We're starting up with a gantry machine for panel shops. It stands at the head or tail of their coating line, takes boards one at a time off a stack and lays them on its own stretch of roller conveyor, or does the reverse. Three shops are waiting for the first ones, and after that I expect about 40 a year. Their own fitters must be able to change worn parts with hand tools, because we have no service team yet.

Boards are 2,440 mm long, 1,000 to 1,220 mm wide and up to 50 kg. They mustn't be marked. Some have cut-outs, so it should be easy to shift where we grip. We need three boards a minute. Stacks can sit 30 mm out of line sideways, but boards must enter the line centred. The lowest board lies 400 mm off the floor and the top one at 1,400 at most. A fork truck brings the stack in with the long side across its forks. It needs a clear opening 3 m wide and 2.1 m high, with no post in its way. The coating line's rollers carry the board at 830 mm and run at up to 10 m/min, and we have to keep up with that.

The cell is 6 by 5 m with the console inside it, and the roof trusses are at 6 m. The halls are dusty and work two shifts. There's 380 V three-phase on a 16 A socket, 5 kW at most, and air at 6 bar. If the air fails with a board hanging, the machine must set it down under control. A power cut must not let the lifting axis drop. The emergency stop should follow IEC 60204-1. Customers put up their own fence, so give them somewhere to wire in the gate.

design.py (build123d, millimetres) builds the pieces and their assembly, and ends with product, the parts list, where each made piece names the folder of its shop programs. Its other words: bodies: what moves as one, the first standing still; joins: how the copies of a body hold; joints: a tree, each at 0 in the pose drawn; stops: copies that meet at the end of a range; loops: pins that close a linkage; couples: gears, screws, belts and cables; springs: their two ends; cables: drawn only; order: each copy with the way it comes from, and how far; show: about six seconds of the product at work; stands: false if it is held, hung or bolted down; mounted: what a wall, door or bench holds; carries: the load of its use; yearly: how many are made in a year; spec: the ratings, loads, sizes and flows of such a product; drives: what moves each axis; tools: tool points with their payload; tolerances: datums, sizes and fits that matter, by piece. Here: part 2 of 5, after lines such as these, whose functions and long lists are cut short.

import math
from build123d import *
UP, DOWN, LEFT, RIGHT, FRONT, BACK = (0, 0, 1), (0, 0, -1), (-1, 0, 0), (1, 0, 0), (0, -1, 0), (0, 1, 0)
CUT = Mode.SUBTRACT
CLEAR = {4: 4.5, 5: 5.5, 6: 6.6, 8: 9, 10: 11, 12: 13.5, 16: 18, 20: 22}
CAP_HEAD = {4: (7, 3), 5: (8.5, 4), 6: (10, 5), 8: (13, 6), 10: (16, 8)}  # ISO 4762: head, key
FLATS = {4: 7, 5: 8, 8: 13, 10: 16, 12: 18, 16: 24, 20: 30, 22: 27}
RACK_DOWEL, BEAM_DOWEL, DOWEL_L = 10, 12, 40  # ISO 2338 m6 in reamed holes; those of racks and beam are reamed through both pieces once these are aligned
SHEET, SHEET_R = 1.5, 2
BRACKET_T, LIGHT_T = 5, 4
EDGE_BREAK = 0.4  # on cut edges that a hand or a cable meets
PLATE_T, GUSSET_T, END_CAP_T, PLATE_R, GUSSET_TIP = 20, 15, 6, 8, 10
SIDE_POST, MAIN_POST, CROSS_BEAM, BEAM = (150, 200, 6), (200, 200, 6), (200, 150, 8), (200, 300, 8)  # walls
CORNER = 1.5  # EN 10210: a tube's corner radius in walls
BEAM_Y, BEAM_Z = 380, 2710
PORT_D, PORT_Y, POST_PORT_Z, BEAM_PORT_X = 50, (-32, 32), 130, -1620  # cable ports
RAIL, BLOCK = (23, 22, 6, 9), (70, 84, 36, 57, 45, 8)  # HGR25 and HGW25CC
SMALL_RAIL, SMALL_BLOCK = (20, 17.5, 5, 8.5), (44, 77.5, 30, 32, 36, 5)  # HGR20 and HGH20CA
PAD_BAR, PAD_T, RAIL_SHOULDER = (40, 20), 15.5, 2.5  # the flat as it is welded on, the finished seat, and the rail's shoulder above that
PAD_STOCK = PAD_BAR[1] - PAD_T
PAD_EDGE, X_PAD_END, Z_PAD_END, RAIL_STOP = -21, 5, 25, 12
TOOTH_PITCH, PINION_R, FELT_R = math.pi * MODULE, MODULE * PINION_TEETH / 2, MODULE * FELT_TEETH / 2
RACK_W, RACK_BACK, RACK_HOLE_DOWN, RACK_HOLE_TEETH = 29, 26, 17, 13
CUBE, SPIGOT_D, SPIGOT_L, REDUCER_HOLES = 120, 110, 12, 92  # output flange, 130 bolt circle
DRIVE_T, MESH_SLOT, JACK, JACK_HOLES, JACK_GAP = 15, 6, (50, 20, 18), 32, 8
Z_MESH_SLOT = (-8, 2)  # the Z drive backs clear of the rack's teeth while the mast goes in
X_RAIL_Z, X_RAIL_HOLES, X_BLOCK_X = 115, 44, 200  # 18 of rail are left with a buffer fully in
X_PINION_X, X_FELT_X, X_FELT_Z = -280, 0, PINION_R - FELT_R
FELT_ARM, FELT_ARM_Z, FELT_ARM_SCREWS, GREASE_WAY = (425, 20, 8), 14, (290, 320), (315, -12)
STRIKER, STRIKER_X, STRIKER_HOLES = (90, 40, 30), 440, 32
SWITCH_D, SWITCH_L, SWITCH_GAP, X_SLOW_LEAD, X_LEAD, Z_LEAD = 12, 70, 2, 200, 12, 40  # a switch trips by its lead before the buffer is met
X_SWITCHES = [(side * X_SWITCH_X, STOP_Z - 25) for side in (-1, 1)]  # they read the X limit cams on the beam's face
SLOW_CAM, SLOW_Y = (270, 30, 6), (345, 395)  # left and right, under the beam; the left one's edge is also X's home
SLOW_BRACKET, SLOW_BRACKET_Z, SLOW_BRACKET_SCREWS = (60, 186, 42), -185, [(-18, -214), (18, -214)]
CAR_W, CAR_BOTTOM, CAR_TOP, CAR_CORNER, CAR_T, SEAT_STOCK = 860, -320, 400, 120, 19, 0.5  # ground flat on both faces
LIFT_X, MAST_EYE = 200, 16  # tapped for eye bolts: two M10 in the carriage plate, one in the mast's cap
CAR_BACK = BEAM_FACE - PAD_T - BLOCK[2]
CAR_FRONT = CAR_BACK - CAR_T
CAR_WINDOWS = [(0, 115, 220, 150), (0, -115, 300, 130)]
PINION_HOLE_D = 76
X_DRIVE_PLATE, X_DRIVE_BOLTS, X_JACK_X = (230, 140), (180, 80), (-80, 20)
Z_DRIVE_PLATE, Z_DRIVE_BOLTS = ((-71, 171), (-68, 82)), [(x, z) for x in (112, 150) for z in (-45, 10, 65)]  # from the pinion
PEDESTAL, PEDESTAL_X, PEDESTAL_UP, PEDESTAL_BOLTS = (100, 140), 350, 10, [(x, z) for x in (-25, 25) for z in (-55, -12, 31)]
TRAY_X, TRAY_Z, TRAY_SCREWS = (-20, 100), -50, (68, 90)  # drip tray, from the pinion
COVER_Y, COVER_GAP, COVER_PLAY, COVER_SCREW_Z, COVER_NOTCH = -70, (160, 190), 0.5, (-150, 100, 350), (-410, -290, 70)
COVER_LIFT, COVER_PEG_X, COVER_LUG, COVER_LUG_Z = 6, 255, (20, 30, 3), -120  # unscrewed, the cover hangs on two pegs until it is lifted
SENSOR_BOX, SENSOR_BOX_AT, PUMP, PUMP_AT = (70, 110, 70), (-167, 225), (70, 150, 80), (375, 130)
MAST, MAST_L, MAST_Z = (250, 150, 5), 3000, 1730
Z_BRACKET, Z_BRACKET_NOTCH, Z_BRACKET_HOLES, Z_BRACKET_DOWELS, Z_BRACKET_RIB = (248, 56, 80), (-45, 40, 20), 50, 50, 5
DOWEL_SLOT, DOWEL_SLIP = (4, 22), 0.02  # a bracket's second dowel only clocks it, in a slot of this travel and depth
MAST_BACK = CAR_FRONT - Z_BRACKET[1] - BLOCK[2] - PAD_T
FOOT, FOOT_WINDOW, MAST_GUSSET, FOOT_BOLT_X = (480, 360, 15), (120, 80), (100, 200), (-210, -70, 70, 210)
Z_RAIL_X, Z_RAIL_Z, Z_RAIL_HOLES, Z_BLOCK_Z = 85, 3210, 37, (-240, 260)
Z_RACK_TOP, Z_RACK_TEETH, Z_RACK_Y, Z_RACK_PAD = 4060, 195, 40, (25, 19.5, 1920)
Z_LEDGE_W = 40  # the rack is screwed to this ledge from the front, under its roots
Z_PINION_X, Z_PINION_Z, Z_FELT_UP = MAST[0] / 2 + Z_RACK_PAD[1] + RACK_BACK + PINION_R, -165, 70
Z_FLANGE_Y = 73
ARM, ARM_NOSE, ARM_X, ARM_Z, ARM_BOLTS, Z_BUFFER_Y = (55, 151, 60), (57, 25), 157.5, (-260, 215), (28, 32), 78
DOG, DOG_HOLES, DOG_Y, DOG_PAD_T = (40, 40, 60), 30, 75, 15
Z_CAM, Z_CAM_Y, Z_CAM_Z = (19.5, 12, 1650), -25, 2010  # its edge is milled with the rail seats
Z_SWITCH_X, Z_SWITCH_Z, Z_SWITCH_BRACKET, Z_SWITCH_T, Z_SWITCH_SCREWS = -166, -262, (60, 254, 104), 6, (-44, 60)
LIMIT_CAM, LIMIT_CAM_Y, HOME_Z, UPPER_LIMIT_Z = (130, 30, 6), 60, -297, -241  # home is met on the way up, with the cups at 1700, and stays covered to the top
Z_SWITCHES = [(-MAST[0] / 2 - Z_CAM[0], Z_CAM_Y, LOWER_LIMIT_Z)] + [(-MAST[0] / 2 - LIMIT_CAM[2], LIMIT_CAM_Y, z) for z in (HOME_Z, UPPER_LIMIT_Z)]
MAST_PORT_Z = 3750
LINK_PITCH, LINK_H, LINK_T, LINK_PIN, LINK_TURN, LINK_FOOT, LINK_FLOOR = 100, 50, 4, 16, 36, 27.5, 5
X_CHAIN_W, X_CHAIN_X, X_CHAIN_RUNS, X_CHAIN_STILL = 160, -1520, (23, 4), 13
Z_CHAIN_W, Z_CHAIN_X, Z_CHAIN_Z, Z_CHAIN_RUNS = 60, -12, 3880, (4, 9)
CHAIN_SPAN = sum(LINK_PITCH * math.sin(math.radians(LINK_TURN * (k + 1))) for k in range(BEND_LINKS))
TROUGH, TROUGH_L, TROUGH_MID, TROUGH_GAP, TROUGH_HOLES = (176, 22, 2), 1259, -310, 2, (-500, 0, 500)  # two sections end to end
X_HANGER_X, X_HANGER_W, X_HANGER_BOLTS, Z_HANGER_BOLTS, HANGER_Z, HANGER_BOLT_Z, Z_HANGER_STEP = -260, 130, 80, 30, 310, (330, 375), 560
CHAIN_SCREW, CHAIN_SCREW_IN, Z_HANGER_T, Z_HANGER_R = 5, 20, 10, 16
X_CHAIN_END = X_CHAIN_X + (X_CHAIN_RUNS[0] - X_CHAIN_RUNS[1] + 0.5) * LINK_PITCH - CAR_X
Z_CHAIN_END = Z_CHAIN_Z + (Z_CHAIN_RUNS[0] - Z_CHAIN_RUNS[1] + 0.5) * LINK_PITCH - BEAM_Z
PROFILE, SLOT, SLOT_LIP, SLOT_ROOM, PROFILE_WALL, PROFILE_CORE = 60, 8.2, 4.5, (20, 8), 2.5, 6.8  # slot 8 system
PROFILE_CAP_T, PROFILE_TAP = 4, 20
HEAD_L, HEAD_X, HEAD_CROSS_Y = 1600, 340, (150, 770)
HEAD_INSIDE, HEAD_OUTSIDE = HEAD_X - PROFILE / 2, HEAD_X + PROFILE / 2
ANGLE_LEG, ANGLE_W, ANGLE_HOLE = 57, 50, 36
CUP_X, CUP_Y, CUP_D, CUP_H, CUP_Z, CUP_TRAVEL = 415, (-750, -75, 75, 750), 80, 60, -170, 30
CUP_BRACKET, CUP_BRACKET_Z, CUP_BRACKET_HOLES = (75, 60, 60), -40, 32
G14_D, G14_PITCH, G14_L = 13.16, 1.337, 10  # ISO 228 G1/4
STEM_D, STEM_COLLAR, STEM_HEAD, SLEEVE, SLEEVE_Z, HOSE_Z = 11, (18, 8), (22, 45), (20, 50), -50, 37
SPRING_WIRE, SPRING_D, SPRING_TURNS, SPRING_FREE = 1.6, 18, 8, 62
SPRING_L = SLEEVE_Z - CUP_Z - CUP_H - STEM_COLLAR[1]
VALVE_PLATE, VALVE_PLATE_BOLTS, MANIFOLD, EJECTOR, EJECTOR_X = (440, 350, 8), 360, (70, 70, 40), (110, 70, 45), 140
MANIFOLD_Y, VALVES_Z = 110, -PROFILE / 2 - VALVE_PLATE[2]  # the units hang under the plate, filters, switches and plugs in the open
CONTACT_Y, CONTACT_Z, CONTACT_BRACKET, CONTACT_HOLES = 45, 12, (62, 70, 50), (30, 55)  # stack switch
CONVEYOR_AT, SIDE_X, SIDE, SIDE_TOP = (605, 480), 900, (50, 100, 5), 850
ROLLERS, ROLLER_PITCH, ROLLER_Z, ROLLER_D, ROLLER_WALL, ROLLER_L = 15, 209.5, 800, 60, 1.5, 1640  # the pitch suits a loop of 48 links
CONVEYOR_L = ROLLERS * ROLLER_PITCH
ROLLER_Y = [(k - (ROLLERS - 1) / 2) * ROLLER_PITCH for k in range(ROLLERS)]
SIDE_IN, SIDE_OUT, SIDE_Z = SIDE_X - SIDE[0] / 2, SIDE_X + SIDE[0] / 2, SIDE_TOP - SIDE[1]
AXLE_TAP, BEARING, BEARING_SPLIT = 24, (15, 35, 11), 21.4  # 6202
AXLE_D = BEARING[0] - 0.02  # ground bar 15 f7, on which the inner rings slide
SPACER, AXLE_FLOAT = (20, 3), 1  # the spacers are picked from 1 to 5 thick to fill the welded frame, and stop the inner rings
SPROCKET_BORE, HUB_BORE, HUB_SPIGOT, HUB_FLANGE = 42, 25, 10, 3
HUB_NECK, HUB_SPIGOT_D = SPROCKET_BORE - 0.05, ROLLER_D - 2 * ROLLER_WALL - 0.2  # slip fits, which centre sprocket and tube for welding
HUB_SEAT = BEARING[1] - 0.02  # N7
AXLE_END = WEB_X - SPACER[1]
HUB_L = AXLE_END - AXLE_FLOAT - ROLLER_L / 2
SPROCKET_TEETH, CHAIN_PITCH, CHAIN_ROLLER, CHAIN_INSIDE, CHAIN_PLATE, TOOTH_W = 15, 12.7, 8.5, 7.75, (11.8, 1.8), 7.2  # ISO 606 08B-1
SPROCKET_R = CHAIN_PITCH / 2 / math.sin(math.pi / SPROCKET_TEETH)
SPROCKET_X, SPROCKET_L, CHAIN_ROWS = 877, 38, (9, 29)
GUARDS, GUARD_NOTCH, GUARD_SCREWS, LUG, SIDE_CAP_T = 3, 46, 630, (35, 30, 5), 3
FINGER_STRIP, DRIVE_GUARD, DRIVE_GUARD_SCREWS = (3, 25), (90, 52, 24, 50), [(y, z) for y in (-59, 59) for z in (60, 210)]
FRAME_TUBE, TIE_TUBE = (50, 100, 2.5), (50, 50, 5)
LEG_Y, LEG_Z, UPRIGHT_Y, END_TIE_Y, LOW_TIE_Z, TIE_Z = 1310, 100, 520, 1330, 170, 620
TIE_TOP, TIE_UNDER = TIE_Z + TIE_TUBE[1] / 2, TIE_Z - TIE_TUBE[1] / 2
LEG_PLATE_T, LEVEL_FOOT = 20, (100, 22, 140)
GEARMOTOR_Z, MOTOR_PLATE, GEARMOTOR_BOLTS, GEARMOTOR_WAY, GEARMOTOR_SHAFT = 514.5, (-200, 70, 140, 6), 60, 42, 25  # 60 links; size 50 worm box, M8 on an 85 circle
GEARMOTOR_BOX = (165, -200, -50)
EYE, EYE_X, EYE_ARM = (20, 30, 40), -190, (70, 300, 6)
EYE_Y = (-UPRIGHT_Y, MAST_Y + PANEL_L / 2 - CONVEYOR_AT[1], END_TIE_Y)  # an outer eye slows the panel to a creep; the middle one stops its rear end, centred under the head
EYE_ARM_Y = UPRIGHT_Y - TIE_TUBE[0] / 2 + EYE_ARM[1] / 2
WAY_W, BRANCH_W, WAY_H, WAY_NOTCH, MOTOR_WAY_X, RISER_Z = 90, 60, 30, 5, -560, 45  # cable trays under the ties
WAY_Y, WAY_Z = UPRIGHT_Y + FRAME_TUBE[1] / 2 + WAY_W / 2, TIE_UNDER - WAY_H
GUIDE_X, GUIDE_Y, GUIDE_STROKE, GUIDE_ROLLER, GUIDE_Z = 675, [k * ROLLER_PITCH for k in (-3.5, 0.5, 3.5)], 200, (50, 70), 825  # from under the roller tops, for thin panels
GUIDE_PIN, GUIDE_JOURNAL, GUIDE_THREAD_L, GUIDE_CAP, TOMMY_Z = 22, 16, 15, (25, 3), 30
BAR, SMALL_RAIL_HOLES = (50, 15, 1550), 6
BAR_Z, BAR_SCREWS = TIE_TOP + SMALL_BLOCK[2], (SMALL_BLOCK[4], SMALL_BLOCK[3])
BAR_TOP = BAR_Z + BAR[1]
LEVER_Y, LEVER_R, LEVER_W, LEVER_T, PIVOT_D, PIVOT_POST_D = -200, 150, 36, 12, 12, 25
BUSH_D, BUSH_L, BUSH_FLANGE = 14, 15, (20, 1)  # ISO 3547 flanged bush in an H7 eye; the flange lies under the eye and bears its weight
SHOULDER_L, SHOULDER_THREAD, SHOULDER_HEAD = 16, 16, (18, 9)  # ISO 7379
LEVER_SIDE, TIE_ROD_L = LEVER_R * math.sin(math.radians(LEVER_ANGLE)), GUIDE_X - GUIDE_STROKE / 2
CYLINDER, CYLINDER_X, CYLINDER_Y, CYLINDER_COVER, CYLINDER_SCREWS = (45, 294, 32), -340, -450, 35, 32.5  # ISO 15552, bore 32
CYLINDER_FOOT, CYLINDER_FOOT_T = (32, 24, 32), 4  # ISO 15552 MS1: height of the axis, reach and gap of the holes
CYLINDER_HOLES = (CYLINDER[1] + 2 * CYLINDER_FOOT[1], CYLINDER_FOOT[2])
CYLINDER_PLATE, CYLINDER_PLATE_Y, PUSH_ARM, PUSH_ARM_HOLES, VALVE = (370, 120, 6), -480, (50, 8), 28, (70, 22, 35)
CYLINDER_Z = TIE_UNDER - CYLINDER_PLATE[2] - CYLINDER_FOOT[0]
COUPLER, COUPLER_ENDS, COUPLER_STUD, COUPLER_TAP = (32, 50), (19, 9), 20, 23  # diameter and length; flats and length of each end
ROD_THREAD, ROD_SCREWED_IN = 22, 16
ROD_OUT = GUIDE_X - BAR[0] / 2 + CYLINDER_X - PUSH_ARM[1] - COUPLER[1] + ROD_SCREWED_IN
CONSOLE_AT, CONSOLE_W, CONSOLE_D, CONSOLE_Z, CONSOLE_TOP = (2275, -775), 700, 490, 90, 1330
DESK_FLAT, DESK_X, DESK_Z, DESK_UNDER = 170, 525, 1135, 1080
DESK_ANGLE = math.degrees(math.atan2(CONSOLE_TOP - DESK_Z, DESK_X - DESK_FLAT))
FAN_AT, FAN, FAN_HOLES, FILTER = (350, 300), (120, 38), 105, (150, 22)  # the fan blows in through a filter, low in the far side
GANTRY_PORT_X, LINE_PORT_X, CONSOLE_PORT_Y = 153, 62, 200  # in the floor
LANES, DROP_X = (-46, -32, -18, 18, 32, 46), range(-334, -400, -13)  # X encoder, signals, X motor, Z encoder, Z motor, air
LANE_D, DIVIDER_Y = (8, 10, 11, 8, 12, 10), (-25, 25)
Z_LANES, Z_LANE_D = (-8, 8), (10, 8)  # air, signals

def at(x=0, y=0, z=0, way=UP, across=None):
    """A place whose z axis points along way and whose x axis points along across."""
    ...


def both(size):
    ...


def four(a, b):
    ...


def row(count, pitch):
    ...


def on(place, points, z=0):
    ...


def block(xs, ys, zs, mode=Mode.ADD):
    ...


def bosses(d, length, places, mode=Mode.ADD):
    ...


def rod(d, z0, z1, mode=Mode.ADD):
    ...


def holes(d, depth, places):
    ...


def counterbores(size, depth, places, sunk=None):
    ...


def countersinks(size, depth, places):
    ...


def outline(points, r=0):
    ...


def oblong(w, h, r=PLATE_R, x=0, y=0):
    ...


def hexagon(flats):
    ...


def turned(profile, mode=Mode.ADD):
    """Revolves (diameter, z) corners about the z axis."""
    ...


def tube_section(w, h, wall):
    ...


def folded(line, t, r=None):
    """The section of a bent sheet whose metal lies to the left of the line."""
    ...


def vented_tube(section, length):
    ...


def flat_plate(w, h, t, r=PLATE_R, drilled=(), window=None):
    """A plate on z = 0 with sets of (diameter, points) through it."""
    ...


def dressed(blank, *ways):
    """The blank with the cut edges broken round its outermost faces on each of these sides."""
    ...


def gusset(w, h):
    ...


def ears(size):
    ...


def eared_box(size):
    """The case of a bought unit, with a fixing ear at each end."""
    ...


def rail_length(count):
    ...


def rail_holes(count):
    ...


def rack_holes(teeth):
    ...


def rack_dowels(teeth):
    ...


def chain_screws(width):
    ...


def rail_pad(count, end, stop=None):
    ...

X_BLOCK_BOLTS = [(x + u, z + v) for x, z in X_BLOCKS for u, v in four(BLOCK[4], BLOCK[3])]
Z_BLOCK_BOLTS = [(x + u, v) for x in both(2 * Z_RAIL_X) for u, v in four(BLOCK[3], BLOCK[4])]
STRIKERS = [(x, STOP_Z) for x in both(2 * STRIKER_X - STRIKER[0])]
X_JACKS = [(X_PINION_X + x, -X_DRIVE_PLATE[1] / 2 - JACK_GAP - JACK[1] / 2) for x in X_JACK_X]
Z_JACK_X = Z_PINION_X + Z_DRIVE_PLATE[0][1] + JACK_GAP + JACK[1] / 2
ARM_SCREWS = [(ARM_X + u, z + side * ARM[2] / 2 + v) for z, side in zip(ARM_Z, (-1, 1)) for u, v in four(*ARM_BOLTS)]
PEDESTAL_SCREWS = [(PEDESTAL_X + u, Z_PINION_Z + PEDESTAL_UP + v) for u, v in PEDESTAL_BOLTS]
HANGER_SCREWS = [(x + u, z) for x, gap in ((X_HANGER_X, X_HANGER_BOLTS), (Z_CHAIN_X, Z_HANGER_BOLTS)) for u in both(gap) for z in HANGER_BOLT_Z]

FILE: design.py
SWITCH_BRACKET_SCREWS = [(Z_SWITCH_X + Z_SWITCH_SCREWS[0], Z_SWITCH_Z + v) for v in both(Z_SWITCH_SCREWS[1])]
LEDGE_DOWELS = [(x, X_RAIL_Z + BLOCK[0] / 2 + RACK_DOWEL / 2) for x in both(2 * X_BLOCK_X)]  # the plate hangs square on the upper blocks by these
BRACKET_DOWELS = [(0, z + v) for z in Z_BLOCK_Z for v in both(Z_BRACKET_DOWELS)]
FELT_ARM_HOLES = [(x, FELT_ARM_Z) for x in FELT_ARM_SCREWS]


def shield(sides=0, ends=0, under=0):
    """The right half of the carriage's outline, from the bottom up."""
    x, low = CAR_W / 2 + sides, CAR_BOTTOM - ends - under
    cut = CAR_CORNER + 0.6 * sides
    return [(x - cut, low), (x, low + cut), (x, CAR_TOP + ends)]


def make_carriage_plate():
    face, half = at(z=CAR_T), shield()
    with BuildPart() as part:
        extrude(outline(half + [(-x, z) for x, z in half[::-1]], PLATE_R), CAR_T)
        for x, z, w, h in CAR_WINDOWS:
            extrude(oblong(w, h, 25, x, z), CAR_T, mode=CUT)
        holes(PINION_HOLE_D, CAR_T, on(face, [(X_PINION_X, 0)]))
        holes(CLEAR[8], CAR_T, on(face, X_BLOCK_BOLTS + [(x, z + v) for z in Z_BLOCK_Z for x, v in Z_BLOCK_BOLTS]))
        holes(CLEAR[10], CAR_T, on(face, ARM_SCREWS + PEDESTAL_SCREWS))
        holes(SWITCH_D, CAR_T, on(face, X_SWITCHES))
        holes(10, CAR_T, on(face * Pos(X_PINION_X, 0), four(*X_DRIVE_BOLTS)) + on(face, [(x, z) for x in both(Z_BRACKET_HOLES) for z in Z_BLOCK_Z]))
        holes(8, CAR_T, on(face, [(x + u, z) for x, z in STRIKERS for u in both(STRIKER_HOLES)] + HANGER_SCREWS))
        holes(6, CAR_T, on(face, [(x + u, z) for x, z in X_JACKS for u in both(JACK_HOLES)] + SWITCH_BRACKET_SCREWS + SLOW_BRACKET_SCREWS))
        holes(CLEAR[6], CAR_T, on(face, FELT_ARM_HOLES + [GREASE_WAY]))
        holes(RACK_DOWEL, CAR_T, on(face, LEDGE_DOWELS + BRACKET_DOWELS + STRIKERS))
        holes(5, CAR_T, on(face * Pos(*SENSOR_BOX_AT), ears(SENSOR_BOX)) + on(face * Pos(*PUMP_AT), ears(PUMP)))
        holes(6, 18, [at(side * CAR_W / 2, z, CAR_T / 2, (side, 0, 0)) for side in (-1, 1) for z in COVER_SCREW_Z])
        holes(10, 25, [at(x, CAR_TOP, CAR_T / 2, BACK) for x in both(2 * LIFT_X)])
        holes(5, 16, [at(x, CAR_TOP, CAR_T / 2, BACK) for x in both(2 * COVER_PEG_X)])
    return dressed(part.part, UP, DOWN)


def reducer_seat(bolts, slot, slot_angle):
    """The reducer stands on z = 0; its screws are sunk into the other face."""
    rod(SPIGOT_D, 0, DRIVE_T, CUT)
    countersinks(10, DRIVE_T, on(at(z=DRIVE_T), four(REDUCER_HOLES, REDUCER_HOLES)))
    with BuildSketch() as slots:
        with Locations(*bolts):
            SlotCenterToCenter(slot, CLEAR[10], rotation=slot_angle)
    extrude(slots.sketch, DRIVE_T, mode=CUT)


def make_x_drive_plate():
    with BuildPart() as part:
        extrude(oblong(*X_DRIVE_PLATE), DRIVE_T)
        reducer_seat(four(*X_DRIVE_BOLTS), MESH_SLOT, 90)
    return part.part


def make_z_drive_plate():
    (x0, x1), (z0, z1) = Z_DRIVE_PLATE
    with BuildPart() as part:
        extrude(outline([(x0, z0), (x1, z0), (x1, z1), (x0, z1)], PLATE_R), DRIVE_T)
        reducer_seat([(x + sum(Z_MESH_SLOT) / 2, z) for x, z in Z_DRIVE_BOLTS], Z_MESH_SLOT[1] - Z_MESH_SLOT[0], 0)
        holes(8, DRIVE_T, [at(FELT_R - PINION_R, Z_FELT_UP, DRIVE_T)])
        holes(5, DRIVE_T, [at(x, TRAY_Z, DRIVE_T) for x in TRAY_SCREWS])
    return part.part


def make_drive_pedestal():
    height = CAR_FRONT - Z_FLANGE_Y
    with BuildPart() as part:
        block(both(PEDESTAL[0]), both(PEDESTAL[1]), (0, height))
        holes(10, 30, [at(x, y, way=DOWN) for x, y in PEDESTAL_BOLTS] + on(at(Z_PINION_X - PEDESTAL_X, -PEDESTAL_UP, height), Z_DRIVE_BOLTS))
        holes(6, 18, [at(Z_JACK_X - PEDESTAL_X, v - PEDESTAL_UP, height) for v in both(JACK_HOLES)])
    return part.part


def make_jack_block():
    length, w, h = JACK
    with BuildPart() as part:
        block(both(length), both(w), (0, h))
        holes(CLEAR[6], h, [at(x, 0, h) for x in both(JACK_HOLES)])
        holes(8, w, [at(0, -w / 2, h / 2, FRONT)])
    return part.part


def make_x_striker():
    length, h, w = STRIKER
    with BuildPart() as part:
        block(both(length), both(w), (0, h))
        counterbores(8, h, [at(x, 0, h) for x in both(STRIKER_HOLES)])
        holes(RACK_DOWEL, h, [at(z=h)])
    return part.part


def make_z_block_bracket():
    length, h, w = Z_BRACKET
    left, right, depth = Z_BRACKET_NOTCH
    with BuildPart() as part:
        block(both(length), both(w), (0, h))
        block((left, right), both(w), (h - depth, h), CUT)  # the mast's drag chain passes here
        block((right, Z_RAIL_X - BLOCK[0] / 2), both(w), (h, h + Z_BRACKET_RIB))  # the right block's reference edge bears on this rib
        holes(CLEAR[8], h, on(at(z=h), Z_BLOCK_BOLTS))
        counterbores(10, h - depth, [at(x, 0, h - depth) for x in both(Z_BRACKET_HOLES)])
        holes(RACK_DOWEL, h - depth, [at(0, -Z_BRACKET_DOWELS / 2, h - depth)])
        with BuildSketch():
            with Locations((0, Z_BRACKET_DOWELS / 2)):
                SlotCenterToCenter(DOWEL_SLOT[0], RACK_DOWEL + DOWEL_SLIP, rotation=90)
        extrude(amount=DOWEL_SLOT[1], mode=CUT)
    return part.part


def make_felt_arm():
    """With its two screws out, it draws the X felt pinion out from behind the carriage to the right."""
    length, w, t = FELT_ARM
    low, high = FELT_ARM_Z - w / 2, FELT_ARM_Z + w / 2
    with BuildPart() as part:
        extrude(outline([(X_FELT_X - 15, X_FELT_Z - 15), (X_FELT_X + 15, X_FELT_Z - 15), (X_FELT_X + 40, low), (length, low), (length, high), (X_FELT_X - 15, high)], 4), t)
        holes(8, t, [at(X_FELT_X, X_FELT_Z, t)])
        holes(6, t, on(at(z=t), FELT_ARM_HOLES))
    return part.part


def make_slow_bracket():
    w, reach, foot = SLOW_BRACKET
    with BuildPart() as part:
        extrude(Plane.YZ * folded([(reach, 0), (0, 0), (0, -foot)], LIGHT_T), w / 2, both=True)
        holes(SWITCH_D + 0.5, LIGHT_T, [at(0, y - CAR_BACK) for y in SLOW_Y])
        holes(CLEAR[6], LIGHT_T, [at(x, 0, z - SLOW_BRACKET_Z, FRONT) for x, z in SLOW_BRACKET_SCREWS])
    return part.part


def make_buffer_arm():
    w, length, h = ARM
    with BuildPart() as part:
        block((0, length), both(w), (0, h))
        block((length - ARM_NOSE[0], length), both(w), (ARM_NOSE[1], h), CUT)
        holes(8, ARM_NOSE[1], [at(CAR_FRONT - Z_BUFFER_Y, 0, ARM_NOSE[1])])
        holes(10, 30, on(at(0, 0, h / 2, LEFT), four(*ARM_BOLTS)))
    return part.part


def make_switch_bracket():
    foot, reach, w = Z_SWITCH_BRACKET
    with BuildPart() as part:
        extrude(folded([(0, -reach), (0, 0), (-foot, 0)], Z_SWITCH_T), w / 2, both=True)
        holes(SWITCH_D + 0.5, Z_SWITCH_T, [at(0, y - CAR_FRONT, z - Z_SWITCH_Z, RIGHT) for _, y, z in Z_SWITCHES])
        holes(CLEAR[6], Z_SWITCH_T, [at(Z_SWITCH_SCREWS[0], 0, z, BACK) for z in both(Z_SWITCH_SCREWS[1])])
    return part.part


def make_drip_tray():
    with BuildPart() as part:
        extrude(Plane.YZ.offset(TRAY_X[0]) * folded([(-60, -5), (-60, -18), (0, -18), (0, 8)], SHEET), TRAY_X[1] - TRAY_X[0])
        holes(CLEAR[5], SHEET, [at(x, way=BACK) for x in TRAY_SCREWS])
    return part.part


def make_x_chain_hanger():
    shelf = BEAM[1] / 2 + TROUGH[2] + CHAIN_SPAN + 2 * LINK_FOOT + BRACKET_T - HANGER_Z
    chain_y = BEAM_Y - CAR_BACK
    with BuildPart() as part:
        extrude(Plane.YZ * folded([(chain_y + X_CHAIN_W / 2, shelf), (0, shelf), (0, 0)], BRACKET_T), X_HANGER_W / 2, both=True)
        holes(CLEAR[8], BRACKET_T, [at(x, 0, z - HANGER_Z, FRONT) for x in both(X_HANGER_BOLTS) for z in HANGER_BOLT_Z])
        holes(CHAIN_SCREW, BRACKET_T, [at(X_CHAIN_END - X_HANGER_X, chain_y + y, shelf) for _, y in chain_screws(X_CHAIN_W)])
    return part.part


def make_z_chain_hanger():
    reach = MAST_BACK + CHAIN_SPAN + 2 * LINK_FOOT - CAR_BACK
    step, end = Z_HANGER_STEP - HANGER_Z, Z_CHAIN_END - HANGER_Z
    with BuildPart() as part:
        extrude(Plane.YZ * folded([(reach, end + 25), (reach, step), (0, step), (0, 0)], Z_HANGER_T, Z_HANGER_R), Z_CHAIN_W / 2, both=True)
        holes(CLEAR[8], Z_HANGER_T, [at(x, 0, z - HANGER_Z, FRONT) for x in both(Z_HANGER_BOLTS) for z in HANGER_BOLT_Z])
        holes(CHAIN_SCREW, Z_HANGER_T, [at(x, reach, end, FRONT) for _, x in chain_screws(Z_CHAIN_W)])
    return dressed(part.part, LEFT, RIGHT)


def make_cover_front():
    half = shield(SHEET, SHEET + COVER_PLAY, COVER_LIFT)
    with BuildPart() as part:
        extrude(Plane.XZ * outline(half + [(-x, z) for x, z in half[::-1]], SHEET + SHEET_R), SHEET)
    return dressed(part.part, FRONT)


def cover_side(side):
    gap = COVER_GAP[side > 0]
    line = [(side * x, z) for x, z in [(gap, CAR_BOTTOM - COVER_PLAY - COVER_LIFT), *shield(0, COVER_PLAY, COVER_LIFT), (gap, CAR_TOP + COVER_PLAY)]]
    depth = CAR_BACK - COVER_Y
    with BuildPart() as part:
        extrude(Plane.XZ * folded(line[::-side], SHEET), -depth)
        holes(CLEAR[6], SHEET, [at(side * (CAR_W / 2 + SHEET), depth - CAR_T / 2, z, (side, 0, 0)) for z in COVER_SCREW_Z])
        holes(CAP_HEAD[5][0] + 1, SHEET, [at(side * COVER_PEG_X, depth - CAR_T / 2, CAR_TOP + COVER_PLAY + SHEET)])
        if side < 0:
            x0, x1, y = COVER_NOTCH
            extrude(Plane.XY.offset(CAR_TOP) * oblong(x1 - x0, 2 * (CAR_BACK - y), PLATE_R, (x0 + x1) / 2, depth), 2 * SHEET, mode=CUT)
    return part.part


def make_cover_left():
    return dressed(cover_side(-1), BACK)


def make_cover_right():
    return dressed(cover_side(1), BACK)


def make_cover_lug():
    return flat_plate(*COVER_LUG, 2)


def make_sensor_box():
    with BuildPart() as part:
        eared_box(SENSOR_BOX)
        chamfer(part.faces().sort_by(Axis.Z)[-1].edges(), 2)
    return part.part


def make_grease_pump():
    with BuildPart() as part:
        eared_box(PUMP)
        bosses(56, 70, [at(0, 35, PUMP[2])])  # cartridge
    return part.part


# ======================================================================== Drag chains
def chain_link(width, dividers=(), grips=()):
    """Eyes at x = 0, pins one pitch on; an end link has a foot and a strain relief with (lane, diameter) grips in place of its cross bars."""
    step, middle = LINK_T + 0.4, LINK_PITCH / 2
    with BuildPart() as part:
        for inset, x in ((0, middle / 2 - 2.5), (step, 1.5 * middle + 2.5)):
            with BuildSketch(Plane.XZ.offset(width / 2 - inset - LINK_T)):
                with Locations((x, 0)):
                    SlotCenterToCenter(middle - 5, LINK_H)
            extrude(amount=LINK_T)
        block((middle - 10, middle + 10), (-width / 2, step + LINK_T - width / 2), both(LINK_H))
        bosses(LINK_PIN, step, [at(LINK_PITCH, -width / 2, 0, BACK)])
        holes(LINK_PIN + 0.2, LINK_T, [at(0, -width / 2, 0, FRONT)])
        mirror(about=Plane.XZ)
        if grips:
            block((middle - 12, middle + 12), both(width), (-LINK_FOOT, LINK_FLOOR - LINK_FOOT))
            holes(CLEAR[CHAIN_SCREW], LINK_FLOOR, on(at(z=LINK_FLOOR - LINK_FOOT), chain_screws(width)))
            block((middle + 7, middle + 12), both(width - 2 * step - 2), (-LINK_FOOT, 12))
            for lane, d in grips:
                holes(d + 0.2, 5, [at(middle + 12, lane, 0, RIGHT)])
        else:
            for z in both(LINK_H - 10):
                block((middle - 18, middle + 18), both(width - 2 * (step + LINK_T + 1)), (z - 2, z + 2))
                block((middle - 10, middle + 10), both(width - 2 * step), (z - 2, z + 2))
            for y in dividers:
                block((middle - 8, middle + 8), (y - 0.75, y + 0.75), both(LINK_H - 10))
    return part.part


def make_x_chain_link():
    return chain_link(X_CHAIN_W, dividers=DIVIDER_Y)


def make_x_chain_end():
    return chain_link(X_CHAIN_W, grips=list(zip(LANES, LANE_D)))


def make_z_chain_link():
    return chain_link(Z_CHAIN_W)


def make_z_chain_end():
    return chain_link(Z_CHAIN_W, grips=list(zip(Z_LANES, Z_LANE_D)))


# ======================================================================== Mast
FOOT_BOLTS = [(x, y) for y in both(2 * HEAD_CROSS_Y[0]) for x in FOOT_BOLT_X]
Z_RAIL_STOP = at(-rail_length(Z_RAIL_HOLES) / 2 - RAIL_STOP, 10)  # a screw's head keeps the loose blocks on while the mast is hoisted


def make_mast():
    with BuildPart() as part:
        extrude(tube_section(*MAST), MAST_L)
        holes(PORT_D, MAST[2], [at(Z_CHAIN_X, MAST[1] / 2, MAST_PORT_Z - MAST_Z, BACK)])
        holes(CHAIN_SCREW, MAST[2], on(at(Z_CHAIN_X, MAST[1] / 2, Z_CHAIN_Z - MAST_Z, BACK, UP), chain_screws(Z_CHAIN_W)))
    return part.part


def make_mast_cap():
    return flat_plate(*MAST[:2], FOOT[2], CORNER * MAST[2], [(MAST_EYE, [(0, 0)])])


def make_mast_foot():
    return dressed(flat_plate(*FOOT, drilled=[(CLEAR[8], FOOT_BOLTS)], window=FOOT_WINDOW), UP, DOWN)


def make_mast_gusset():
    return gusset(*MAST_GUSSET)


def make_z_rail_pad():
    return rail_pad(Z_RAIL_HOLES, Z_PAD_END, Z_RAIL_STOP)


Z_PAD_SPAN = [round(Z_RACK_TEETH * TOOTH_PITCH / 2) + x for x in both(Z_RACK_PAD[2])]


def make_z_rack_pad():
    """The rack's back bears on it."""
    w, t, _ = Z_RACK_PAD
    with BuildPart() as part:
        block(Z_PAD_SPAN, (-t, 0), (PAD_STOCK, PAD_STOCK + w))
    return part.part


def make_z_rack_ledge():
    root, line = -Z_RACK_PAD[1], RACK_BACK - RACK_HOLE_DOWN
    with BuildPart() as part:
        block(Z_PAD_SPAN, (root, root + Z_LEDGE_W), (-PAD_T, PAD_STOCK))
        block(Z_PAD_SPAN, (0, root + Z_LEDGE_W), (0, PAD_STOCK), CUT)  # the rack's seat
        holes(8, PAD_T, [at(x, line) for x in rack_holes(Z_RACK_TEETH)])
        holes(RACK_DOWEL, PAD_T, [at(x, line) for x in rack_dowels(Z_RACK_TEETH)])
    return part.part


def make_z_cam():
    with BuildPart() as part:
        block(both(Z_CAM[0]), both(Z_CAM[1]), (0, Z_CAM[2]))
    return part.part


def make_limit_cam():
    return flat_plate(*LIMIT_CAM, r=4)


def make_dog_pad():
    return flat_plate(DOG[2], DOG[1], DOG_PAD_T, 3, [(10, [(x, 0) for x in both(DOG_HOLES)])])


def make_stop_dog():
    h, w, length = DOG
    with BuildPart() as part:
        block(both(length), both(w), (0, h))
        counterbores(10, h, [at(x, 0, h) for x in both(DOG_HOLES)])
    return part.part


# ======================================================================== Suction head
def profile_corners():
    """The outline of the slotted profile and its four chambers."""
    edge, lip = PROFILE / 2, PROFILE / 2 - SLOT_LIP
    floor, room = lip - SLOT_ROOM[1], SLOT_ROOM[0] / 2
    half = [(SLOT / 2, edge), (SLOT / 2, lip), (room, lip), (room, floor)]
    side = [(edge, edge - 2), (edge - 2, edge), *half, *((-x, y) for x, y in half[::-1])]
    skin, web = edge - PROFILE_WALL, PROFILE_WALL / 2
    wing = [(room + PROFILE_WALL, skin), (room + PROFILE_WALL, floor - PROFILE_WALL), (web, floor - PROFILE_WALL), (web, 8)]
    chamber = [(skin, skin), *wing, *((y, x) for x, y in wing[::-1])]
    turns = [(1, 0), (0, 1), (-1, 0), (0, -1)]
    return [(x * c - y * s, x * s + y * c) for c, s in turns for x, y in side], [[(x * c - y * s, x * s + y * c) for x, y in chamber] for c, s in turns]


def slotted_profile(length, tapped=False):
    rim, chambers = profile_corners()
    with BuildPart() as part:
        extrude(outline(rim), length / 2, both=True)
        for chamber in chambers:
            extrude(outline(chamber), length / 2, both=True, mode=CUT)
        rod(PROFILE_CORE, *both(length), CUT)
        if tapped:
            holes(8, PROFILE_TAP, [at(z=length / 2), at(z=-length / 2, way=DOWN)])
    return part.part


def make_long_profile():
    return slotted_profile(HEAD_L, tapped=True)


def make_cross_profile():
    return slotted_profile(2 * HEAD_INSIDE)


def make_profile_cap():
    with BuildPart() as part:
        extrude(oblong(PROFILE, PROFILE, 3), PROFILE_CAP_T)
        rod(CLEAR[8], 0, PROFILE_CAP_T, CUT)
    return part.part


def make_slot_nut():
    with BuildPart() as part:
        block(both(20), both(SLOT_ROOM[0] - 1), (-12, -SLOT_LIP))
        block(both(20), both(SLOT - 0.4), (-SLOT_LIP, -1))
        rod(8, -12, 0, CUT)
    return part.part


def make_corner_bracket():
    with BuildPart() as part:
        extrude(outline([(0, 0), (ANGLE_LEG, 0), (ANGLE_LEG, BRACKET_T), (BRACKET_T, ANGLE_LEG), (0, ANGLE_LEG)]), ANGLE_W / 2, both=True)
        block((BRACKET_T, ANGLE_LEG), (BRACKET_T, ANGLE_LEG), both(ANGLE_W - 8), CUT)
        holes(CLEAR[8], BRACKET_T, [at(ANGLE_HOLE, way=FRONT), at(0, ANGLE_HOLE, way=LEFT)])
    return part.part


def make_cup_bracket():
    reach, h, w = CUP_BRACKET
    with BuildPart() as part:
        extrude(Plane.XZ * folded([(0, CUP_BRACKET_Z + h), (0, CUP_BRACKET_Z), (reach, CUP_BRACKET_Z)], BRACKET_T), w / 2, both=True)
        holes(CLEAR[8], BRACKET_T, [at(0, y, 0, LEFT) for y in both(CUP_BRACKET_HOLES)])
        holes(SLEEVE[0] + 0.5, BRACKET_T, [at(CUP_X - HEAD_OUTSIDE, 0, CUP_BRACKET_Z, DOWN)])
    return part.part


def make_stem_sleeve():
    with BuildPart() as part:
        rod(SLEEVE[0], 0, SLEEVE[1])
        rod(STEM_D + 0.1, 0, SLEEVE[1], CUT)
    return part.part


def make_cup_stem():
    """Hollow from the cup's G1/4 port to the hose port in its head."""
    seat = CUP_Z + CUP_H
    head = SLEEVE_Z + SLEEVE[1] - seat
    with BuildPart() as part:
        rod(G14_D, -G14_L, 0)
        rod(STEM_COLLAR[0], 0, STEM_COLLAR[1])
        rod(STEM_D, 0, head)
        rod(STEM_D + 3, 0, SLEEVE_Z - CUP_TRAVEL - seat)  # meets the sleeve before the spring is solid
        rod(STEM_HEAD[0], head, head + STEM_HEAD[1])  # the stack switch loses this head when the stem rises
        rod(6, -G14_L, HOSE_Z - seat + 4, CUT)
        holes(5, STEM_HEAD[0] / 2, [at(-STEM_HEAD[0] / 2, 0, HOSE_Z - seat, LEFT)])
    return part.part


def make_stem_spring():
    rise = SPRING_L - SPRING_WIRE
    with BuildPart() as part:
        with BuildLine():
            coil = Helix(rise / SPRING_TURNS, rise, (SPRING_D - SPRING_WIRE) / 2, center=(0, 0, SPRING_WIRE / 2))
        with BuildSketch(Plane(coil @ 0, z_dir=coil % 0)):
            Circle(SPRING_WIRE / 2)
        sweep(is_frenet=True)
    return part.part


def make_suction_cup():
    with BuildPart() as part:
        turned([(CUP_D - 4, 0), (CUP_D, 0), (CUP_D, 5), (54, 22), (46, 34), (32, 48), (28, CUP_H), (G14_D, CUP_H), (G14_D, CUP_H - 13), (6, CUP_H - 13), (6, 14), (48, 14)])
    return part.part


def make_valve_plate():
    units = [(u, MANIFOLD_Y + v) for u, v in ears(MANIFOLD)] + [(x + u, v) for x in both(2 * EJECTOR_X) for u, v in ears(EJECTOR)]
    return dressed(flat_plate(*VALVE_PLATE, drilled=[(CLEAR[8], four(VALVE_PLATE_BOLTS, 2 * HEAD_CROSS_Y[0])), (5, units), (PORT_D, [(Z_CHAIN_X, 0)])]), UP, DOWN)


def make_manifold():
    with BuildPart() as part:
        eared_box(MANIFOLD)
    return part.part


def make_ejector():
    with BuildPart() as part:
        eared_box(EJECTOR)
        block((-45, -10), (-25, 25), (EJECTOR[2], EJECTOR[2] + 8))  # valve coils
        bosses(30, 8, [at(25, 0, EJECTOR[2])])  # filter cap
    return part.part


def make_contact_bracket():
    reach, foot, w = CONTACT_BRACKET
    with BuildPart() as part:
        extrude(folded([(0, foot), (0, 0), (reach, 0)], LIGHT_T), w / 2, both=True)
        holes(CLEAR[8], LIGHT_T, [at(0, y, 0, LEFT) for y in CONTACT_HOLES])
        holes(SWITCH_D + 0.5, LIGHT_T, [at(CUP_X - HEAD_OUTSIDE, 0, CONTACT_Z, FRONT)])
    return part.part


# ======================================================================== Conveyor
SMALL_RAIL_X = both(2 * GUIDE_X - GUIDE_STROKE)


def side_member(side):
    """An angle with its heel at the origin; the guards close it to a box."""
    w, h, t = SIDE
    with BuildPart() as part:
        extrude(outline([(0, 0), (w, 0), (w, t), (t, t), (t, h), (0, h)]), CONVEYOR_L / 2, both=True)
        holes(CLEAR[8], t, [at(0, ROLLER_Z - SIDE_Z, y, LEFT) for y in ROLLER_Y])
        if side < 0:  # the drive chain's way
            holes(25, t, [at(SIDE_OUT - SPROCKET_X - CHAIN_ROWS[1], 0, y - ROLLER_Y[-1], FRONT) for y in both(round(2 * SPROCKET_R))])
    return part.part


def make_drive_side_member():
    return side_member(-1)


def make_idle_side_member():
    return side_member(1)


def make_member_cap():
    return flat_plate(*SIDE[:2], SIDE_CAP_T, 2)


def make_guard_lug():
    return flat_plate(*LUG, 1, [(5, [(0, 0)])])

def make_finger_strip():
    """Closes the guards' notches under the hubs."""
    with BuildPart() as part:
        block((-FINGER_STRIP[0], 0), both(CONVEYOR_L), (0, FINGER_STRIP[1]))
    return part.part


def make_drive_guard():
    """A hat over the drive chain, closed at its lower end, which is toward +y."""
    w, h, lip, under = DRIVE_GUARD
    relief = SHEET + SHEET_R + 1
    with BuildPart() as part:
        extrude(Plane.XZ.offset(-under) * folded([(-w / 2 - lip, 0), (-w / 2, 0), (-w / 2, h), (w / 2, h), (w / 2, 0), (w / 2 + lip, 0)], SHEET), under + SIDE_Z - GEARMOTOR_Z - 1.5)
        lengthwise = part.edges().filter_by(Axis.Y).group_by(Axis.X)
        chamfer(lengthwise[0] + lengthwise[-1], EDGE_BREAK)
        extrude(Plane.YZ * folded([(0, h), (under + relief, h), (under + relief, 2)], SHEET), w / 2 - relief, both=True)
        holes(CLEAR[5], SHEET, [at(y, -z, SHEET) for y, z in DRIVE_GUARD_SCREWS])
    return part.part


def make_chain_guard():
    w, h, t = SIDE
    with BuildPart() as part:
        extrude(Plane.XZ * folded([(0, FINGER_STRIP[1] + 1 - h), (0, 0), (w, 0)], SHEET), CONVEYOR_L / GUARDS / 2 - 0.5, both=True)
        chamfer(part.edges().filter_by(Axis.Y).group_by(Axis.X)[-1], EDGE_BREAK)
        with BuildSketch(Plane.YZ):
            with Locations(*((y, -h) for y in row(ROLLERS // GUARDS, ROLLER_PITCH))):
                SlotCenterToCenter(2 * (ROLLER_Z - SIDE_Z), GUARD_NOTCH, rotation=90)
        extrude(amount=-SHEET, mode=CUT)
        holes(CLEAR[5], SHEET, [at(w - t - LUG[0] / 2, y, SHEET) for y in both(GUARD_SCREWS)])
    return part.part


def make_leg():
    return vented_tube(FRAME_TUBE, SIDE_Z - LEG_Z)


def make_upright():
    return vented_tube(FRAME_TUBE, SIDE_Z - LOW_TIE_Z - FRAME_TUBE[1] / 2)


def make_side_tie():
    return vented_tube(FRAME_TUBE, 2 * LEG_Y - FRAME_TUBE[1])


def make_end_tie():
    return vented_tube(FRAME_TUBE, 2 * SIDE_IN)


def upper_tie(rails):
    w, h, t = TIE_TUBE
    with BuildPart() as part:
        extrude(Plane.YZ * tube_section(*TIE_TUBE), SIDE_IN, both=True)
        holes(5, t, on(at(EYE_X, 0, h / 2, UP, BACK), ears(EYE)))
        if rails:
            holes(SMALL_RAIL[2], t, [p for x in SMALL_RAIL_X for p in on(at(x, 0, h / 2), rail_holes(SMALL_RAIL_HOLES))])
    return part.part


def make_upper_tie():
    return upper_tie(rails=False)


def make_rail_tie():
    return upper_tie(rails=True)


def make_bridge():
    return vented_tube(TIE_TUBE, 2 * UPRIGHT_Y - TIE_TUBE[0])


def make_leg_plate():
    return flat_plate(*FRAME_TUBE[:2], LEG_PLATE_T, 4, [(16, [(0, 0)])])


def make_levelling_foot():
    d, h, top = LEVEL_FOOT
    with BuildPart() as part:
        turned([(0, 0), (d, 0), (d, 8), (36, h), (16, h), (16, top), (0, top)])
        extrude(Plane.XY.offset(h) * hexagon(FLATS[16]), 14)
    return part.part


def make_roller_tube():
    with BuildPart() as part:
        rod(ROLLER_D, *both(ROLLER_L))
        rod(ROLLER_D - 2 * ROLLER_WALL, *both(ROLLER_L), CUT)
    return part.part


def make_roller_axle():
    with BuildPart() as part:
        rod(AXLE_D, -AXLE_END, AXLE_END)
        holes(8, AXLE_TAP, [at(z=AXLE_END), at(z=-AXLE_END, way=DOWN)])
    return part.part


def make_roller_hub():
    spigot, neck, seat = HUB_SPIGOT_D, HUB_NECK, HUB_L - BEARING[2]
    with BuildPart() as part:
        turned([(HUB_BORE, -HUB_SPIGOT), (spigot - 1, -HUB_SPIGOT), (spigot, 2 - HUB_SPIGOT), (spigot, 0), (ROLLER_D, 0), (ROLLER_D, HUB_FLANGE), (neck, HUB_FLANGE),
                (neck, HUB_L - 1), (neck - 1, HUB_L), (HUB_SEAT + 1, HUB_L), (HUB_SEAT, HUB_L - 0.5), (HUB_SEAT, seat), (HUB_BORE, seat)])
    return part.part


def make_axle_spacer():
    with BuildPart() as part:
        rod(SPACER[0], 0, SPACER[1])
        rod(CLEAR[8], 0, SPACER[1], CUT)
    return part.part


def make_bearing_inner():
    with BuildPart() as part:
        rod(BEARING_SPLIT, 0, BEARING[2])
        rod(BEARING[0], 0, BEARING[2], CUT)
    return part.part


def make_bearing_outer():
    with BuildPart() as part:
        turned([(28.6, 0), (BEARING[1], 0), (BEARING[1], BEARING[2]), (28.6, BEARING[2]), (28.6, BEARING[2] - 0.3), (BEARING_SPLIT + 0.1, BEARING[2] - 0.3), (BEARING_SPLIT + 0.1, 0.3), (28.6, 0.3)])
    return part.part


def sprocket(rows, bore):
    with BuildPart() as part:
        rod(2 * SPROCKET_R - CHAIN_PLATE[0], 0, SPROCKET_L)
        for z in rows:
            with BuildSketch(Plane.XY.offset(z)):
                Circle(SPROCKET_R + 2.5)
                with PolarLocations(SPROCKET_R + 0.5, SPROCKET_TEETH):
                    Circle(CHAIN_ROLLER / 2 + 0.5, mode=CUT)
            extrude(amount=TOOTH_W / 2, both=True)
        rod(bore, 0, SPROCKET_L, CUT)
        if bore == GEARMOTOR_SHAFT:
            block((0, bore / 2 + 3.3), both(8), (0, SPROCKET_L), CUT)
    return part.part


def make_twin_sprocket():
    return sprocket(CHAIN_ROWS, SPROCKET_BORE)


def make_drive_sprocket():
    return sprocket(CHAIN_ROWS[1:], GEARMOTOR_SHAFT)


def roller_chain(centres):
    """A closed loop; its side plates are drawn as two bands"""
    h, t = CHAIN_PLATE
    with BuildPart() as part:
        for z in (-CHAIN_INSIDE / 2 - t, CHAIN_INSIDE / 2):
            with BuildSketch(Plane.XY.offset(z)):
                SlotCenterToCenter(centres, 2 * SPROCKET_R + h)
                SlotCenterToCenter(centres, 2 * SPROCKET_R - h + 0.1, mode=CUT)
            extrude(amount=t)
        free = int((centres - 2 * SPROCKET_R) / CHAIN_PITCH) + 1
        bosses(CHAIN_ROLLER, CHAIN_INSIDE, [at(x, y, -CHAIN_INSIDE / 2) for x in row(free, CHAIN_PITCH) for y in both(2 * SPROCKET_R)])
    return part.part


def make_chain_loop():
    return roller_chain(ROLLER_PITCH)


def make_drive_chain():
    return roller_chain(ROLLER_Z - GEARMOTOR_Z)


def make_gearmotor_plate():
    y0, y1, h, t = MOTOR_PLATE
    with BuildPart() as part:
        top = SIDE_Z - GEARMOTOR_Z
        extrude(outline([(y0, -h / 2), (y1, -h / 2), (y1, top), (-y1, top), (-y1, h / 2), (y0, h / 2)], 4), t)
        with BuildSketch():  # the slots set the chain's slack
            SlotCenterToCenter(MESH_SLOT, GEARMOTOR_WAY, rotation=90)
            with Locations(*four(GEARMOTOR_BOLTS, GEARMOTOR_BOLTS)):
                SlotCenterToCenter(MESH_SLOT, CLEAR[8], rotation=90)
        extrude(amount=t, mode=CUT)
        holes(5, t, on(at(z=t), DRIVE_GUARD_SCREWS))
    return dressed(part.part, UP, DOWN)


def make_gearmotor():
    """A size 50 worm box with its output flange on x = 0, and a size 80 motor toward -y."""
    flange, worm = at(way=RIGHT), at(90, -60, -50, FRONT)
    x, y, z = GEARMOTOR_BOX
    with BuildPart() as part:
        extrude(Plane.YZ.offset(46) * oblong(120, 144, 14, 0, -12), 88)
        bosses(120, 14, [flange])
        bosses(70, 46, [flange])
        bosses(80, 20, [worm])
        bosses(140, 180, [worm * Pos(0, 0, 20)])
        bosses(150, 70, [worm * Pos(0, 0, 200)])  # fan cowl
        block((x - 20, x + 35), (y, y + 85), (z - 42, z + 42))  # terminal box
        bosses(70, 5, [flange], CUT)  # the flange's pilot recess
        bosses(35.1, 125, [flange * Pos(0, 0, -4)], CUT)
        bosses(70.1, 25.2, [flange * Pos(0, 0, 77.9)], CUT)
        bosses(8, 14, on(flange, four(GEARMOTOR_BOLTS, GEARMOTOR_BOLTS)), CUT)
    return part.part


def make_gearmotor_shaft():
    seat = SPROCKET_X - SIDE_IN + MOTOR_PLATE[3]
    end = seat + SPROCKET_L - 1
    with BuildPart() as part:
        turned([(0, -120), (35, -120), (35, -103), (70, -103), (70, -78), (35, -78), (35, seat), (GEARMOTOR_SHAFT, seat), (GEARMOTOR_SHAFT, end), (0, end)])
        block((0, GEARMOTOR_SHAFT / 2 + 3), both(8), (seat + 3, end - 3))  # its key
        holes(8, 24, [at(z=end)])
    return part.part


def make_photo_eye():
    with BuildPart() as part:
        eared_box(EYE)
        rod(14, EYE[2], EYE[2] + 3)
    return part.part


def make_eye_arm():
    return flat_plate(*EYE_ARM, drilled=[(5, [(v, EYE_Y[1] - EYE_ARM_Y) for _, v in ears(EYE)])])


def cable_tray(w, start, end, notches=()):
    """A channel along y; its walls are notched at each (side, y) where a branch leaves."""
    with BuildPart() as part:
        extrude(Plane.XZ.offset(-end) * folded([(-w / 2, WAY_H), (-w / 2, 0), (w / 2, 0), (w / 2, WAY_H)], SHEET), end - start, dir=FRONT)
        chamfer(part.edges().filter_by(Axis.Y).group_by(Axis.Z)[-1], EDGE_BREAK)
        for side, y in notches:
            block((side * (w / 2 - WAY_NOTCH), side * w / 2), [y + v for v in both(BRANCH_W + 1)], (0, WAY_H), CUT)
    return part.part


def make_cross_tray():
    return cable_tray(WAY_W, -SIDE_X, SIDE_X, [(-1, EYE_X), (1, EYE_X), (-1, MOTOR_WAY_X)])


def make_rear_tray():
    return cable_tray(BRANCH_W, WAY_W / 2 - WAY_NOTCH, END_TIE_Y - WAY_Y)


def make_front_tray():
    return cable_tray(BRANCH_W, CYLINDER_PLATE_Y + CYLINDER_PLATE[1] / 2 - WAY_Y, WAY_NOTCH - WAY_W / 2)


def make_guide_bar():
    w, t, length = BAR
    with BuildPart() as part:
        block(both(w), both(length), (0, t))
        holes(12, t, [at(0, y, t) for y in GUIDE_Y])
        holes(10, t, [at(0, LEVER_Y + y, t) for y in both(2 * LEVER_SIDE)])
        holes(CLEAR[5], t, [p for y in both(2 * UPRIGHT_Y) for p in on(at(0, y, t), four(*BAR_SCREWS))])
        holes(6, 18, [at(w / 2, CYLINDER_Y + y, t / 2, RIGHT) for y in both(PUSH_ARM_HOLES)])
    return part.part


GUIDE_SHOULDER = GUIDE_Z - BAR_TOP
GUIDE_PIN_TOP = GUIDE_SHOULDER + GUIDE_ROLLER[1] + 0.5


def make_guide_pin():
    journal = GUIDE_JOURNAL - 0.15
    with BuildPart() as part:
        turned([(0, -GUIDE_THREAD_L), (9, -GUIDE_THREAD_L), (12, 1.5 - GUIDE_THREAD_L), (12, -3), (9.4, -3), (9.4, 0), (GUIDE_PIN, 0), (GUIDE_PIN, GUIDE_SHOULDER),
                (journal, GUIDE_SHOULDER), (journal, GUIDE_PIN_TOP - 0.5), (journal - 1, GUIDE_PIN_TOP), (0, GUIDE_PIN_TOP)])
        holes(6, 16, [at(z=GUIDE_PIN_TOP)])
        holes(CLEAR[6], GUIDE_PIN, [at(GUIDE_PIN / 2, 0, TOMMY_Z, RIGHT)])  # for a tommy bar
    return part.part


def make_guide_roller():
    with BuildPart() as part:
        rod(GUIDE_ROLLER[0], 0, GUIDE_ROLLER[1])
        chamfer(part.edges().sort_by(Axis.Z)[-1], 3)
        rod(GUIDE_JOURNAL, 0, GUIDE_ROLLER[1], CUT)
    return part.part


def make_guide_cap():
    with BuildPart() as part:
        rod(GUIDE_CAP[0], 0, GUIDE_CAP[1])
        rod(CLEAR[6], 0, GUIDE_CAP[1], CUT)
    return part.part


def link_bar(length, eyes):
    with BuildPart() as part:
        with BuildSketch():
            SlotCenterToCenter(length, LEVER_W)
        extrude(amount=LEVER_T)
        for x, d in zip(row(len(eyes), length / (len(eyes) - 1)), eyes):
            holes(d, LEVER_T, [at(x, 0, LEVER_T)])
    return dressed(part.part, UP, DOWN)


def make_centring_lever():
    return link_bar(2 * LEVER_R, (10, BUSH_D, 10))


def make_centring_link():
    return link_bar(TIE_ROD_L, (BUSH_D, BUSH_D))


def make_pivot_bush():
    d, t = BUSH_FLANGE
    with BuildPart() as part:
        turned([(PIVOT_D + 1, 0), (d, 0), (d, t), (BUSH_D, t), (BUSH_D, BUSH_L - 1), (BUSH_D - 0.8, BUSH_L), (PIVOT_D + 0.6, BUSH_L), (PIVOT_D, BUSH_L - 0.3), (PIVOT_D, 0.5)])
    return part.part


PIVOT_POST_L = BAR_TOP - LEVER_T - BUSH_FLANGE[1] - TIE_TOP


def make_pivot_post():
    with BuildPart() as part:
        rod(PIVOT_POST_D, 0, PIVOT_POST_L)
        chamfer(part.edges().sort_by(Axis.Z)[-1], 0.5)
        rod(10, 0, PIVOT_POST_L, CUT)
    return part.part


def make_shoulder_screw():
    head, top = SHOULDER_HEAD[0], SHOULDER_L + SHOULDER_HEAD[1]
    with BuildPart() as part:
        turned([(0, -SHOULDER_THREAD), (10, -SHOULDER_THREAD), (10, 0), (PIVOT_D - 0.05, 0), (PIVOT_D - 0.05, SHOULDER_L), (head, SHOULDER_L), (head, top), (0, top)])
        extrude(Plane.XY.offset(top) * hexagon(6), -5, mode=CUT)
    return part.part


def make_cylinder_plate():
    y = CYLINDER_Y - CYLINDER_PLATE_Y
    return dressed(flat_plate(*CYLINDER_PLATE, drilled=[(6, [(u, y + v) for u, v in four(*CYLINDER_HOLES)]), (5, [(u, y + v) for u, v in ears(VALVE)])]), UP, DOWN)


def make_push_arm():
    low, high = CYLINDER_Z - 20, BAR_TOP + 5
    middle = (low + high) / 2 - CYLINDER_Z
    with BuildPart() as part:
        extrude(oblong(PUSH_ARM[0], high - low, 4, y=middle), PUSH_ARM[1])
        rod(CLEAR[10], 0, PUSH_ARM[1], CUT)
        holes(CLEAR[6], PUSH_ARM[1], [at(y, BAR_Z + BAR[1] / 2 - CYLINDER_Z, PUSH_ARM[1]) for y in both(PUSH_ARM_HOLES)])
    return part.part


CYLINDER_TAPS = [p for end in (at(way=LEFT), at(CYLINDER[1], way=RIGHT)) for p in on(end, four(CYLINDER_SCREWS, CYLINDER_SCREWS))]
FOOT_END_SCREWS = [at(CYLINDER_FOOT_T, y, CYLINDER_SCREWS / 2, RIGHT) for y in both(CYLINDER_SCREWS)]
FOOT_TOP_SCREWS = [at(CYLINDER_FOOT[1], y, CYLINDER_FOOT[0] - CYLINDER_FOOT_T, DOWN) for y in both(CYLINDER_FOOT[2])]


def make_cylinder():
    w, length, bore = CYLINDER
    with BuildPart() as part:
        extrude(Plane.YZ * oblong(w - 3, w - 3, 8), length)
        for x in (0, length - CYLINDER_COVER):
            extrude(Plane.YZ.offset(x) * oblong(w, w, 3), CYLINDER_COVER)
        bosses(30, 18, [at(way=LEFT)])
        bosses(bore, length - 2 * CYLINDER_COVER, [at(CYLINDER_COVER, way=RIGHT)], CUT)
        bosses(12.1, CYLINDER_COVER + 18, [at(-18, way=RIGHT)], CUT)
        holes(6, 16, CYLINDER_TAPS)
    return part.part


def make_cylinder_foot():
    """Bears on the cylinder's end at x = 0 and hangs from the plate above."""
    h, reach, _ = CYLINDER_FOOT
    with BuildPart() as part:
        extrude(Plane.XZ * folded([(reach + 9, h), (0, h), (0, 8)], CYLINDER_FOOT_T), CYLINDER[0] / 2, both=True)
        holes(31, CYLINDER_FOOT_T, [at(way=LEFT)])
        holes(7, CYLINDER_FOOT_T, FOOT_END_SCREWS + FOOT_TOP_SCREWS)
    return part.part


def make_piston_rod():
    with BuildPart() as part:
        rod(CYLINDER[2] - 0.1, CYLINDER_COVER + GUIDE_STROKE - CYLINDER[1], -CYLINDER_COVER)
        rod(12, -CYLINDER_COVER, ROD_OUT - ROD_THREAD)
        rod(10, 0, ROD_OUT)
    return part.part


def make_rod_coupler():
    """Its stud's collar lies on z = 0; the ball joint inside is drawn solid"""
    (d, length), (flats, end) = COUPLER, COUPLER_ENDS
    with BuildPart() as part:
        extrude(hexagon(flats), length)
        rod(d, end, length - end)
        rod(10, -COUPLER_STUD, 0)
        holes(10, COUPLER_TAP, [at(z=length)])
    return part.part


def make_centring_valve():
    with BuildPart() as part:
        eared_box(VALVE)
    return part.part


# ======================================================================== Console
DESK = Pos(DESK_FLAT, 0, CONSOLE_TOP) * Rot(0, DESK_ANGLE, 0)
DESK_LINE = [(DESK_X, DESK_UNDER), (DESK_X, DESK_Z), (DESK_FLAT, CONSOLE_TOP), (0, CONSOLE_TOP), (0, CONSOLE_Z)]
CONSOLE_PORTS = [(x, CONSOLE_PORT_Y) for x in (LINE_PORT_X, *(GANTRY_PORT_X + v for v in PORT_Y))]


def air_way(place):
    holes(FAN[0] - 6, SHEET, [place])
    holes(CLEAR[4], SHEET, on(place, four(FAN_HOLES, FAN_HOLES)))


def console_side(fan):
    with BuildPart() as part:
        extrude(Plane.XZ * outline([(CONSOLE_D, CONSOLE_Z), (CONSOLE_D, DESK_UNDER), *DESK_LINE], SHEET_R), SHEET)
        if fan:
            air_way(at(FAN_AT[0], 0, FAN_AT[1], BACK))
    return part.part


def make_console_side():
    return dressed(console_side(fan=False), FRONT)


def make_console_fan_side():
    return dressed(console_side(fan=True), BACK)
